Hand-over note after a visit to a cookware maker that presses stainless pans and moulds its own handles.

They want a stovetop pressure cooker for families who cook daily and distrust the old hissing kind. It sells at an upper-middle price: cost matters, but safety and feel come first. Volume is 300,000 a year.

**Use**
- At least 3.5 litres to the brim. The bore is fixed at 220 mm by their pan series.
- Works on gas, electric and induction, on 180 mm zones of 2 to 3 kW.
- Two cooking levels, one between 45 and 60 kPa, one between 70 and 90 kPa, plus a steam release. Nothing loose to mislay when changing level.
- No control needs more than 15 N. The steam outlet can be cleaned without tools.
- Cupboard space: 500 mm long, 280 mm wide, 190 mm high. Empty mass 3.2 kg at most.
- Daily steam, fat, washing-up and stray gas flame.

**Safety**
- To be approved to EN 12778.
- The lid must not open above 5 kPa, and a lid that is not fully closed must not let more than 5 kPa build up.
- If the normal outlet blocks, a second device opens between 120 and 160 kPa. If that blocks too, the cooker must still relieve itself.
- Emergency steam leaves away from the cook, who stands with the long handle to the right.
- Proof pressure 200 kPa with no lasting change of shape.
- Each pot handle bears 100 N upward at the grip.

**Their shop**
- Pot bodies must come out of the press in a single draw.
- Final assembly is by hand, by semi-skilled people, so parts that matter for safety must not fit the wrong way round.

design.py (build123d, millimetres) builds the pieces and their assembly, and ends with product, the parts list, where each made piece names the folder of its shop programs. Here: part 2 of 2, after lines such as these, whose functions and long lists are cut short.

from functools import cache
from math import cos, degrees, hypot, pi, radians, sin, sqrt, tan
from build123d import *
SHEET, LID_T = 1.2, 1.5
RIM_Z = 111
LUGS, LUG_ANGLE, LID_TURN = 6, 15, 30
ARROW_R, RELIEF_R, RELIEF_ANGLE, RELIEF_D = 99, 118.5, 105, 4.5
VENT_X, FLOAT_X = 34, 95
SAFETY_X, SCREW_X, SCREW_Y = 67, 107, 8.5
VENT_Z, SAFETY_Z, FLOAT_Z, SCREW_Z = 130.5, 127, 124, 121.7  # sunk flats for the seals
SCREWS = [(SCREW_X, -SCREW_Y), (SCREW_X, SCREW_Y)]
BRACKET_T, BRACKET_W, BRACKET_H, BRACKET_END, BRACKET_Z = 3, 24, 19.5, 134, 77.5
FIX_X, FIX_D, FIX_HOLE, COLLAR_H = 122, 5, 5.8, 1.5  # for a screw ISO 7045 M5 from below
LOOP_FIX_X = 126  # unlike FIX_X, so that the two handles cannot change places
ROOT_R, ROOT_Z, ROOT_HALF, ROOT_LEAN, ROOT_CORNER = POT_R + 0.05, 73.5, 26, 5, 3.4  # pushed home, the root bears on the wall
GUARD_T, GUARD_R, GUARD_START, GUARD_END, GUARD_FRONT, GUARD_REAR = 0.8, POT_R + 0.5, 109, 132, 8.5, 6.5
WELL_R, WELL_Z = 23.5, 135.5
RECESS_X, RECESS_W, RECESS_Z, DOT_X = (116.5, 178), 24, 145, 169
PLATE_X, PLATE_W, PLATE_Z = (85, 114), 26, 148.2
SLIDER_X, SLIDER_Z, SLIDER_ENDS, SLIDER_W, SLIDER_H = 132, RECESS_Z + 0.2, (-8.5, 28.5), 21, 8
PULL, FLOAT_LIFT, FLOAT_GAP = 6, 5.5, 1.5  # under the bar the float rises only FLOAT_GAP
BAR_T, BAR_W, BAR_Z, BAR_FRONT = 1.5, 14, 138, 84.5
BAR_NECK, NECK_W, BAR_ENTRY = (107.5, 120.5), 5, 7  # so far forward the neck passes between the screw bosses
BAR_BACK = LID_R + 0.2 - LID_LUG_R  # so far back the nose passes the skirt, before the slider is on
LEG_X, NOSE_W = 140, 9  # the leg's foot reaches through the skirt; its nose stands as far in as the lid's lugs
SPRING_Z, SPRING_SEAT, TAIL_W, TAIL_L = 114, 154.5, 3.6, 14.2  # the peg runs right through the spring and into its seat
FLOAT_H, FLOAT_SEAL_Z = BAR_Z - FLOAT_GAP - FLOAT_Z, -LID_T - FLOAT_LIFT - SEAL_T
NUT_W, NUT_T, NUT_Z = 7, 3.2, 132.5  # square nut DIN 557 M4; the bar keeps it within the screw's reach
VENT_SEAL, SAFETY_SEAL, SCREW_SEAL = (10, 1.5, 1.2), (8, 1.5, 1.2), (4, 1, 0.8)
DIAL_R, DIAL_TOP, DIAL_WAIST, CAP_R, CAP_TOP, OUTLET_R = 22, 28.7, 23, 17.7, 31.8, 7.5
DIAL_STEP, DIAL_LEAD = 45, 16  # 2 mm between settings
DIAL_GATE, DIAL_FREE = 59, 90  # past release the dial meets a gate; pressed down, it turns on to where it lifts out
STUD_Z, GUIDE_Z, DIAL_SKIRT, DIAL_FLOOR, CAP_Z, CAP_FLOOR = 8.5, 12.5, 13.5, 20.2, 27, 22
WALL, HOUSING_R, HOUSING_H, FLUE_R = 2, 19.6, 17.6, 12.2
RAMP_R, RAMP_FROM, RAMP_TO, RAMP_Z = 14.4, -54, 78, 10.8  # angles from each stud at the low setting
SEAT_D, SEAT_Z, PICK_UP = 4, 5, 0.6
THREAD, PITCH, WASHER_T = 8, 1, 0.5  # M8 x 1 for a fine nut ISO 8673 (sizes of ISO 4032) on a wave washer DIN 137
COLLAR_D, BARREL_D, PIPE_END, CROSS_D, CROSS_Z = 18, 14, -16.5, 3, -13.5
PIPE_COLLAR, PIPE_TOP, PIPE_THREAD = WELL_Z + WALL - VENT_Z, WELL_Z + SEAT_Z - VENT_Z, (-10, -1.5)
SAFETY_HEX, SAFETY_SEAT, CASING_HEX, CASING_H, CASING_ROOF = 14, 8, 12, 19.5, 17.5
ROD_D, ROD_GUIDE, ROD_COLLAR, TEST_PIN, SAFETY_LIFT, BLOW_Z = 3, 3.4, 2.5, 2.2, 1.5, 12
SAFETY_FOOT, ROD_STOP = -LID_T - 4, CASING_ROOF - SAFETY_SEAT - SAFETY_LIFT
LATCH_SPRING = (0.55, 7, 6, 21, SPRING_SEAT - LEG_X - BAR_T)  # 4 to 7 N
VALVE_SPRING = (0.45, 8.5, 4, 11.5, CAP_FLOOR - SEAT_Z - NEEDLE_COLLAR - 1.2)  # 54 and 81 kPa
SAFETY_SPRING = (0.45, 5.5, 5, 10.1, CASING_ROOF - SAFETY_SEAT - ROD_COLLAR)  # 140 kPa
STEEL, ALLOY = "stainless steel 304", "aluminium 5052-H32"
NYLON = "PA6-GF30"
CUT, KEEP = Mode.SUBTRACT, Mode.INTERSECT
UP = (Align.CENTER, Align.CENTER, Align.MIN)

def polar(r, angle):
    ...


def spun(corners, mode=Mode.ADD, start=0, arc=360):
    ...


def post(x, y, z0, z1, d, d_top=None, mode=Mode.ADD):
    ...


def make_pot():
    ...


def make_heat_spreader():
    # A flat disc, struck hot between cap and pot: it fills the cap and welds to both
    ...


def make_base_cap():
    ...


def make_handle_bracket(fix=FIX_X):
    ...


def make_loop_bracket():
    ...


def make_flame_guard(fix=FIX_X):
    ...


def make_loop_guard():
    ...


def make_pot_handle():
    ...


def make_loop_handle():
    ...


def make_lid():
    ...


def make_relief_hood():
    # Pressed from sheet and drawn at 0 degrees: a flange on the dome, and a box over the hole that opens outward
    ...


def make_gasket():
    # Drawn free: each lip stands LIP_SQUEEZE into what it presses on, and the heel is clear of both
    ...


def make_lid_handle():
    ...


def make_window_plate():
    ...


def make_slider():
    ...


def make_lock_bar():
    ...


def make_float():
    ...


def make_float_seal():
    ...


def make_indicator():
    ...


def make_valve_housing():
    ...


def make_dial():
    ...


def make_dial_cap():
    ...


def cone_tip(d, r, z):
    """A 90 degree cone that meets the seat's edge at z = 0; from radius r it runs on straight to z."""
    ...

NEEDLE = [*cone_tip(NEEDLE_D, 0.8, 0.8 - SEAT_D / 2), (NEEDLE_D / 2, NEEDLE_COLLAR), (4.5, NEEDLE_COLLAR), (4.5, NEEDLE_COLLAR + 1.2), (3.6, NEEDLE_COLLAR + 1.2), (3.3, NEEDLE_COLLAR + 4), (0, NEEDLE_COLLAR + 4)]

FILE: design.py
# The safety rod's pin stands 1 mm out of the seat inside the lid, where a finger tries the valve
ROD = [*cone_tip(6, TEST_PIN / 2, SAFETY_FOOT - SAFETY_SEAT - 1), (3, ROD_COLLAR), (2.1, ROD_COLLAR), (2.1, ROD_STOP), (ROD_D / 2, ROD_STOP), (ROD_D / 2, ROD_STOP + 3.2), (ROD_D / 2 - 0.3, ROD_STOP + 3.5), (0, ROD_STOP + 3.5)]


def make_needle():
    with BuildPart() as needle:
        spun(NEEDLE)
    return needle.part


def make_safety_rod():
    with BuildPart() as rod:
        spun(ROD)
    return rod.part


def hexagon(across, z0, z1):
    extrude(Plane.XY.offset(z0) * Face(Wire.make_polygon([polar(across / sqrt(3), 60 * k) for k in range(6)])), z1 - z0)


# A step inside the O-ring bears on the lid: it sets the squeeze and takes the nut's load off the mouldings
PIPE_STEM = [(2.9, PIPE_END), (3.2, PIPE_END + 0.3), (3.2, PIPE_THREAD[0] - 0.8), (THREAD / 2, PIPE_THREAD[0]), (THREAD / 2, 0), (VENT_SEAL[0] / 2, 0),
             (VENT_SEAL[0] / 2, VENT_SEAL[2]), (BARREL_D / 2, VENT_SEAL[2]), (BARREL_D / 2, PIPE_COLLAR), (COLLAR_D / 2, PIPE_COLLAR)]
PIPE_HEAD = [(COLLAR_D / 2, PIPE_COLLAR + 1.7), (COLLAR_D / 2 - 0.3, PIPE_COLLAR + 2), (4, PIPE_COLLAR + 2), (3, PIPE_TOP)]


def make_vent_pipe():
    with BuildPart() as pipe:
        spun([(0, PIPE_END), *PIPE_STEM, *PIPE_HEAD, (0, PIPE_TOP)])
        post(0, 0, PIPE_END, PIPE_TOP, SEAT_D, mode=CUT)
        with Locations(Pos(0, 0, CROSS_Z) * Rot(0, 90, 0)):  # side inlets against clogging, and for a pin while the nut is tightened
            Cylinder(CROSS_D / 2, 10, mode=CUT)
    return pipe.part


def seal_groove(bore, cord, depth):
    """Corners of an O-ring's groove under a head, outward from the shank; the head's rim at z = 0 bears on the lid."""
    return [(bore / 2, depth), (bore / 2 + 1.35 * cord, depth), (bore / 2 + 1.35 * cord, 0)]


SEAT_GROOVE = [(r, -LID_T - z) for r, z in seal_groove(*SAFETY_SEAL)]


def make_safety_seat():
    with BuildPart() as seat:
        hexagon(SAFETY_HEX, SAFETY_FOOT, -LID_T)
        spun([*SEAT_GROOVE, (THREAD / 2, -LID_T)], CUT)
        spun([(0, -LID_T), (THREAD / 2, -LID_T), (THREAD / 2, SAFETY_SEAT - 0.8), (THREAD / 2 - 0.8, SAFETY_SEAT), (0, SAFETY_SEAT)])
        post(0, 0, SAFETY_FOOT, SAFETY_SEAT, SEAT_D, mode=CUT)
    return seat.part


def casing_line():
    """The casing's outline over its corners; it stands on a wave washer."""
    flat, corner, core, guide = CASING_HEX / 2, CASING_HEX / sqrt(3) + 0.1, (THREAD - PITCH) / 2, ROD_GUIDE / 2
    return [(guide, CASING_ROOF), (core, CASING_ROOF), (core, SAFETY_SEAT + 1), (THREAD / 2, SAFETY_SEAT + 1), (THREAD / 2, WASHER_T), (flat - 0.2, WASHER_T),
            (corner, WASHER_T + 0.7), (corner, CASING_H - 0.7), (flat - 0.2, CASING_H), (guide, CASING_H)]


def make_safety_casing():
    with BuildPart() as casing:
        hexagon(CASING_HEX, 0, CASING_H)
        spun(casing_line(), KEEP)
        for turn in (0, 60):  # through two pairs of flats: however the casing is turned, one pair is clear of its slot's walls
            with Locations(Pos(0, 0, BLOW_Z) * Rot(0, 0, turn) * Rot(90, 0, 0)):
                Cylinder(CROSS_D / 2, CASING_HEX + 1, mode=CUT)
    return casing.part


# ---- Springs and standard parts


def make_ring(bore, outside, height):
    with BuildPart() as ring:
        Cylinder(outside / 2, height, align=UP)
        Cylinder(bore / 2, height, align=UP, mode=CUT)
    return ring.part


def make_spring(wire, outside, coils, free, fitted):
    return make_ring(outside - 2 * wire, outside, fitted)


def make_latch_spring():
    return make_spring(*LATCH_SPRING)


def make_valve_spring():
    return make_spring(*VALVE_SPRING)


def make_safety_spring():
    return make_spring(*SAFETY_SPRING)


def make_o_ring(bore, cord, room):
    with BuildPart() as ring:
        Torus((bore + cord) / 2, cord / 2)
    return ring.part


def make_screw(d, length, head_d, head_h, seal=None):
    # A plain pan head; its cross recess is left out
    under = seal_groove(*seal) if seal else [(d / 2, 0)]
    with BuildPart() as screw:
        spun([(0, -length), (d / 2 - 0.5, -length), (d / 2, 0.5 - length), *under, (head_d / 2, 0), (head_d / 2, head_h, 0.55 * head_h), (0, head_h)])
    return screw.part


def make_square_nut():
    with BuildPart() as nut:
        Box(NUT_W, NUT_W, NUT_T, align=UP)
        post(0, 0, 0, NUT_T, 4, mode=CUT)
    return nut.part


def make_vent_nut():
    with BuildPart() as nut:
        hexagon(13, 0, 6.8)
        post(0, 0, 0, 6.8, THREAD, mode=CUT)
    return nut.part


if __name__ == "__main__":
    sides, flip, well = [Rot(0, 0, 0), Rot(0, 0, 180)], Rot(180, 0, 0), Pos(VENT_X, 0, WELL_Z)
    screw_seal, square_nut = make_o_ring(*SCREW_SEAL), make_square_nut()
    handle_screw, lid_screw, washer = make_screw(FIX_D, 10, 9.5, 3.7), make_screw(4, 16, 8, 3.1, SCREW_SEAL), make_ring(8.4, 16, WASHER_T)

    assembly = Compound(children=[
        Location() * make_pot(),  # Pot-1
        Location() * make_heat_spreader(),  # Heat spreader-1
        Location() * make_base_cap(),  # Base cap-1
        Pos(0, 0, BRACKET_Z) * make_handle_bracket(),  # Handle bracket-1
        sides[1] * Pos(0, 0, BRACKET_Z) * make_loop_bracket(),  # Loop bracket-1
        Location() * make_pot_handle(),  # Pot handle-1
        sides[1] * make_loop_handle(),  # Loop handle-1
        Pos(0, 0, ROOT_Z) * make_flame_guard(),  # Flame guard-1
        sides[1] * Pos(0, 0, ROOT_Z) * make_loop_guard(),  # Loop guard-1
        *[side * Pos(fix, 0, ROOT_Z - GUARD_T) * flip * handle_screw for side, fix in zip(sides, (FIX_X, LOOP_FIX_X))],  # Handle screw
        Location() * make_lid(),  # Lid-1
        Rot(0, 0, RELIEF_ANGLE) * make_relief_hood(),  # Relief hood-1
        Location() * make_gasket(),  # Gasket-1
        Location() * make_lid_handle(),  # Lid handle-1
        *[Pos(x, y, NUT_Z) * square_nut for x, y in SCREWS],  # Square nut
        *[Pos(x, y, SCREW_Z - LID_T - SCREW_SEAL[2] / 2) * screw_seal for x, y in SCREWS],  # Screw seal
        *[Pos(x, y, SCREW_Z - LID_T) * flip * lid_screw for x, y in SCREWS],  # Lid screw
        Pos(FLOAT_X, 0, PLATE_Z) * make_window_plate(),  # Window plate-1
        Pos(SLIDER_X, 0, SLIDER_Z) * make_slider(),  # Slider-1
        Pos(FLOAT_X, 0, BAR_Z) * make_lock_bar(),  # Lock bar-1
        Pos(LEG_X + BAR_T, 0, SPRING_Z) * Rot(0, 90, 0) * make_latch_spring(),  # Latch spring-1
        Pos(FLOAT_X, 0, FLOAT_Z) * make_float(),  # Float-1
        Pos(FLOAT_X, 0, FLOAT_Z + FLOAT_SEAL_Z) * make_float_seal(),  # Float seal-1
        Pos(FLOAT_X, 0, FLOAT_Z + FLOAT_H) * make_indicator(),  # Indicator-1
        Pos(VENT_X, 0, VENT_Z) * make_vent_pipe(),  # Vent pipe-1
        Pos(VENT_X, 0, VENT_Z + VENT_SEAL[2] / 2) * make_o_ring(*VENT_SEAL),  # Vent seal-1
        Pos(VENT_X, 0, VENT_Z - LID_T) * flip * washer,  # Vent washer-1
        Pos(VENT_X, 0, VENT_Z - LID_T - WASHER_T) * flip * make_vent_nut(),  # Vent nut-1
        well * make_valve_housing(),  # Valve housing-1
        well * make_dial(),  # Dial-1
        well * make_dial_cap(),  # Dial cap-1
        well * Pos(0, 0, SEAT_Z) * make_needle(),  # Needle-1
        well * Pos(0, 0, CAP_FLOOR - VALVE_SPRING[4]) * make_valve_spring(),  # Valve spring-1
        Pos(SAFETY_X, 0, SAFETY_Z) * make_safety_seat(),  # Safety seat-1
        Pos(SAFETY_X, 0, SAFETY_Z - LID_T - SAFETY_SEAL[2] / 2) * make_o_ring(*SAFETY_SEAL),  # Safety seal-1
        Pos(SAFETY_X, 0, SAFETY_Z) * washer,  # Safety washer-1
        Pos(SAFETY_X, 0, SAFETY_Z) * Rot(0, 0, -30) * make_safety_casing(),  # Safety casing-1
        Pos(SAFETY_X, 0, SAFETY_Z + SAFETY_SEAT) * make_safety_rod(),  # Safety rod-1
        Pos(SAFETY_X, 0, SAFETY_Z + SAFETY_SEAT + ROD_COLLAR) * make_safety_spring(),  # Safety spring-1
    ])

    BLACK, GREEN = "#2e2d30 plastic", "#a3b860 plastic"

    def made(folder, material, finish, **more):
        return {"folder": folder, "material": material, "finish": finish, **more}

    def o_ring(bore, cord, room):
        return {"bought": f"ORING {bore}x{cord}", "material": "silicone", "finish": "grey rubber"}

    def copies(name):
        return [f"{name}-1", f"{name}-2"]

    def put(names, way=(0, 0, 1), travel=40):
        return {"put": names if isinstance(names, list) else [names], "from": way, "travel": travel}

    Z, DOWN, X, BACK = (0, 0, 1), (0, 0, -1), (1, 0, 0), (-1, 0, 0)
    TONGUES = {"far detent": 1, "near detent": -1}
    product = {
        "name": "Pressure cooker, 4 litres",
        "yearly": 300000,
        "pieces": {
            "Pot": made("pot", STEEL, "polished stainless steel"),
            "Heat spreader": made("heat_spreader", "aluminium 1050-H14", "aluminium", set=True),
            "Base cap": made("base_cap", "stainless steel 430", "stainless steel"),
            "Handle bracket": made("handle_bracket", STEEL, "stainless steel"),
            "Loop bracket": made("loop_bracket", STEEL, "stainless steel"),
            "Flame guard": made("flame_guard", STEEL, "polished stainless steel"),
            "Loop guard": made("loop_guard", STEEL, "polished stainless steel"),
            "Pot handle": made("pot_handle", "bakelite", BLACK),
            "Loop handle": made("loop_handle", "bakelite", BLACK),
            "Lid": made("lid", STEEL, "polished stainless steel"),
            "Relief hood": made("relief_hood", STEEL, "polished stainless steel"),
            "Gasket": made("gasket", "silicone", "grey rubber"),
            "Lid handle": made("lid_handle", "bakelite", BLACK),
            "Window plate": made("window_plate", NYLON, BLACK),
            "Slider": made("slider", NYLON, GREEN),
            "Lock bar": made("lock_bar", STEEL, "stainless steel"),
            "Latch spring": made("latch_spring", STEEL, "stainless steel"),
            "Float": made("float", ALLOY, "aluminium"),
            "Float seal": made("float_seal", "silicone", "grey rubber"),
            "Indicator": made("indicator", NYLON, "#b01820 plastic"),
            "Vent pipe": made("vent_pipe", STEEL, "stainless steel", threads=[{"male": True, "d": THREAD, "pitch": PITCH, "from": [0, 0, PIPE_THREAD[0]], "to": [0, 0, PIPE_THREAD[1]]}]),
            "Valve housing": made("valve_housing", NYLON, BLACK),
            "Dial": made("dial", NYLON, GREEN),
            "Dial cap": made("dial_cap", NYLON, BLACK),
            "Needle": made("needle", STEEL, "stainless steel"),
            "Valve spring": made("valve_spring", STEEL, "stainless steel"),
            "Safety seat": made("safety_seat", STEEL, "stainless steel", threads=[{"male": True, "d": THREAD, "pitch": PITCH, "from": [0, 0, SAFETY_SEAT], "to": [0, 0, PITCH - LID_T]}]),
            "Safety casing": made("safety_casing", STEEL, "stainless steel", threads=[{"male": False, "d": THREAD, "pitch": PITCH, "from": [0, 0, WASHER_T], "to": [0, 0, SAFETY_SEAT + 1]}]),
            "Safety rod": made("safety_rod", STEEL, "stainless steel"),
            "Safety spring": made("safety_spring", STEEL, "stainless steel"),

            "Handle screw": {"bought": "ISO7045 M5x10", "material": STEEL, "finish": "stainless steel"},  # bought with a locking patch
            "Lid screw": {"bought": "pan head sealing screw M4 x 16 A2, with O-ring groove and locking patch", "material": STEEL, "finish": "stainless steel", "grams": 2.4,
                          "threads": [{"male": True, "d": 4, "pitch": 0.7, "from": [0, 0, 0], "to": [0, 0, -16]}]},
            "Square nut": {"bought": "square nut DIN 557 M4 A2", "material": STEEL, "finish": "stainless steel", "grams": 0.9,
                           "threads": [{"male": False, "d": 4, "pitch": 0.7, "from": [0, 0, 0], "to": [0, 0, NUT_T]}]},
            "Screw seal": o_ring(*SCREW_SEAL),
            "Vent seal": o_ring(*VENT_SEAL),
            "Safety seal": o_ring(*SAFETY_SEAL),
            "Vent washer": {"bought": "DIN137 M8", "material": STEEL, "finish": "stainless steel"},
            "Safety washer": {"bought": "DIN137 M8", "material": STEEL, "finish": "stainless steel"},
            "Vent nut": {"bought": "ISO4032 M8x1", "material": STEEL, "finish": "stainless steel"}},
        "bodies": {
            "pot": ["Pot-1"],
            "lid": ["Lid-1", "Relief hood-1", "Gasket-1", "Lid handle-1", *copies("Square nut"), *copies("Screw seal"), *copies("Lid screw"), "Window plate-1", "Latch spring-1", "Vent pipe-1",
                    "Vent seal-1", "Safety seal-1", "Vent washer-1", "Vent nut-1", "Valve housing-1", "Safety seat-1", "Safety washer-1", "Safety casing-1", "Safety spring-1"],
            "latch": ["Lock bar-1", "Slider-1"],
            "float": ["Float-1", "Float seal-1", "Indicator-1"],
            "dial": ["Dial-1", "Dial cap-1", "Valve spring-1"],
            "needle": ["Needle-1"],
            "safety": ["Safety rod-1"]},
        "joins": [
            ["Base cap-1", "Heat spreader-1", "weld"], ["Heat spreader-1", "Pot-1", "weld"],  # impact bonded at 500 C over their whole faces, without melting
            *[[bracket, "Pot-1", "weld"] for bracket in ("Handle bracket-1", "Loop bracket-1")],  # two projection welds on each tab
            ["Relief hood-1", "Lid-1", "weld"],  # a spot weld on each side of the flange
            ["Window plate-1", "Lid handle-1", "snap"], ["Slider-1", "Lock bar-1", "snap"], ["Dial cap-1", "Dial-1", "snap"],
            ["Float seal-1", "Float-1", "snap"],  # stretched over the stem's end into its groove
            ["Indicator-1", "Float-1", "rests"],  # stands loose in the float's hole, trapped under the window plate
            ["Gasket-1", "Lid-1", "snap"]],  # folded in by hand, it springs out against the skirt above the lugs
        "joints": [
            # The lid lifts off only at the end of its turn, and the slider is needed only to start that turn
            {"name": "lid", "type": "turn-slide", "on": "pot", "moves": "lid", "at": [0, 0, RIM_Z], "axis": Z, "range": {"turn": [0, LID_TURN], "slide": [0, 60]}, "after": {"slider": PULL, "lid.turn": LID_TURN}, "comes_out": True, "holds_by": "hand"},
            {"name": "slider", "type": "slide", "on": "lid", "moves": "latch", "at": [SLIDER_X, 0, RECESS_Z], "axis": X, "range": [0, PULL]},
            {"name": "float", "type": "slide", "on": "lid", "moves": "float", "at": [FLOAT_X, 0, FLOAT_Z], "axis": Z, "range": [0, FLOAT_LIFT], "holds_by": "load"},
            # High at -45, low at 0, release from 45 to the gate; taking it out for cleaning, pressed down and turned on to 90, is left out
            {"name": "dial", "type": "screw", "on": "lid", "moves": "dial", "at": [VENT_X, 0, WELL_Z + RAMP_Z], "axis": Z, "pitch": DIAL_LEAD, "range": [-DIAL_STEP, DIAL_GATE],
             "holds_by": ["Valve housing-1", "Dial-1"]},
            {"name": "needle", "type": "slide", "on": "dial", "moves": "needle", "at": [VENT_X, 0, WELL_Z + GUIDE_Z], "axis": Z, "range": [-PICK_UP, 3.8]},
            {"name": "safety", "type": "slide", "on": "lid", "moves": "safety", "at": [SAFETY_X, 0, SAFETY_Z + CASING_ROOF], "axis": Z, "range": [0, SAFETY_LIFT], "holds_by": "load"}],
        "limbs": [{"name": name, "of": "Valve housing-1", "box": [[-3.5, way * (HOUSING_R - 0.2) - 1.8, WALL + 0.2], [3.5, way * (HOUSING_R - 0.2) + 1.8, HOUSING_H + 1]],
                   "at": [VENT_X, way * (HOUSING_R - 0.7), WELL_Z + WALL + 0.2], "axis": [way, 0, 0], "range": [0, 3.6]} for name, way in TONGUES.items()],
        "followers": [{"joint": "needle", "between": ["Needle-1", "Vent pipe-1"], "toward": -1}, *({"joint": name, "between": [name, "Dial-1"], "toward": -1} for name in TONGUES)],
        "stops": [
            {"joint": "lid.turn", "at": 0, "between": ["Lid-1", "Pot-1"]}, {"joint": "lid.turn", "at": LID_TURN, "between": ["Lid-1", "Pot-1"]},
            {"joint": "slider", "at": 0, "between": ["Slider-1", "Lid handle-1"]}, {"joint": "slider", "at": PULL, "between": ["Slider-1", "Lid handle-1"]},
            {"joint": "float", "at": 0, "between": ["Float-1", "Lid-1"]}, {"joint": "float", "at": FLOAT_LIFT, "between": ["Float seal-1", "Lid-1"]},
            *({"joint": "dial", "at": end, "between": ["Dial-1", "Valve housing-1"]} for end in (-DIAL_STEP, DIAL_GATE)),
            {"joint": "safety", "at": 0, "between": ["Safety rod-1", "Safety seat-1"]}, {"joint": "safety", "at": SAFETY_LIFT, "between": ["Safety rod-1", "Safety casing-1"]}],
        "springs": [
            {"copy": "Latch spring-1", "from": ["lid", [SPRING_SEAT, 0, SPRING_Z]], "to": ["latch", [LEG_X + BAR_T, 0, SPRING_Z]]},
            {"copy": "Valve spring-1", "from": ["dial", [VENT_X, 0, WELL_Z + CAP_FLOOR]], "to": ["needle", [VENT_X, 0, WELL_Z + CAP_FLOOR - VALVE_SPRING[4]]]},
            {"copy": "Safety spring-1", "from": ["lid", [SAFETY_X, 0, SAFETY_Z + CASING_ROOF]], "to": ["safety", [SAFETY_X, 0, SAFETY_Z + SAFETY_SEAT + ROD_COLLAR]]}],
        "order": [
            {"put": ["Base cap-1"]}, put("Heat spreader-1"), put("Pot-1"), put("Handle bracket-1", X), put("Loop bracket-1", BACK),
            put("Pot handle-1", X), put("Loop handle-1", BACK), put(["Flame guard-1", "Loop guard-1"], DOWN, 20), put(copies("Handle screw"), DOWN, 20),
            {"group": "handle", "steps": [
                {"put": ["Lid handle-1"]}, put(copies("Square nut")),
                {"group": "bar", "steps": [{"put": ["Lock bar-1"]}, put("Latch spring-1", X, 20)]},
                {"put": ["@bar"], "path": [[-BAR_ENTRY, 0, 0], [0, 0, -50]]}]},
            {"group": "regulator", "steps": [{"put": ["Dial-1"]}, put("Needle-1"), put("Valve spring-1"), put("Dial cap-1")]},
            {"group": "shell", "steps": [
                {"put": ["Lid-1"]}, put("Relief hood-1"), put("Float-1"), put("Float seal-1", DOWN, 10),
                put("Safety seal-1", DOWN, 10), put("Safety seat-1", DOWN, 20), put("Safety washer-1"), put("Safety rod-1"), put("Safety spring-1"), put("Safety casing-1")]},
            {"group": "cover", "steps": [
                {"put": ["@handle"]}, {**put("@shell", DOWN, 60), "aside": {"Lock bar-1": [BAR_BACK, 0, 0]}},  # the nose then springs in through the skirt
                put(copies("Screw seal"), DOWN, 10), put(copies("Lid screw"), DOWN, 20), put("Slider-1"),
                put("Vent seal-1"), put("Valve housing-1"), put("Vent pipe-1", Z, 60), put("Vent washer-1", DOWN, 20), put("Vent nut-1", DOWN, 20),
                put("Indicator-1"), put("Window plate-1"), put("Gasket-1", DOWN, 30),
                {"put": ["@regulator"], "from": Z, "travel": 30, "lead": DIAL_LEAD, "at": [VENT_X, 0, WELL_Z]}]},  # dropped in at 90 degrees, pressed under the gate and screwed home
            {"put": ["@cover"], "from": Z, "travel": 40, "turn": {"at": [0, 0, RIM_Z], "axis": Z, "angle": LID_TURN}}],  # on the way the lug's ramp pushes the lock bar back
        "carries": [{"on": ["Pot-1"], "newtons": 40}],
        "spec": {
            "size": [449, 250, 169], "grams": 2800,
            "loads": [{"in": "Pot-1", "bar": 0.8}, {"in": "Lid-1", "bar": 0.8}, {"on": "Pot handle-1", "newtons": 100, "way": Z, "at": [205, 0, 76]},
                      {"on": "Loop handle-1", "newtons": 100, "way": Z, "at": [-170, 0, 88]}],
            "flows": [{"of": "steam", "bar": 0.8, "in": [VENT_X, 0, VENT_Z + PIPE_END + 5], "out": [VENT_X, 0, WELL_Z + CAP_TOP - 3], "open": {"dial": DIAL_STEP, "float": FLOAT_LIFT}, "shut": {"dial": 0, "float": FLOAT_LIFT}, "bore": 2}]},
        "show": [
            {"move": {"dial": -DIAL_STEP}, "seconds": 0.7}, {"move": {"float": FLOAT_LIFT}, "seconds": 0.6}, {"move": {"dial": DIAL_STEP}, "seconds": 1},
            {"move": {"float": 0}, "seconds": 0.5}, {"move": {"slider": PULL}, "seconds": 0.6}, {"move": {"lid.turn": LID_TURN}, "seconds": 1.2},
            {"move": {"lid.slide": 60}, "seconds": 1.4}]}
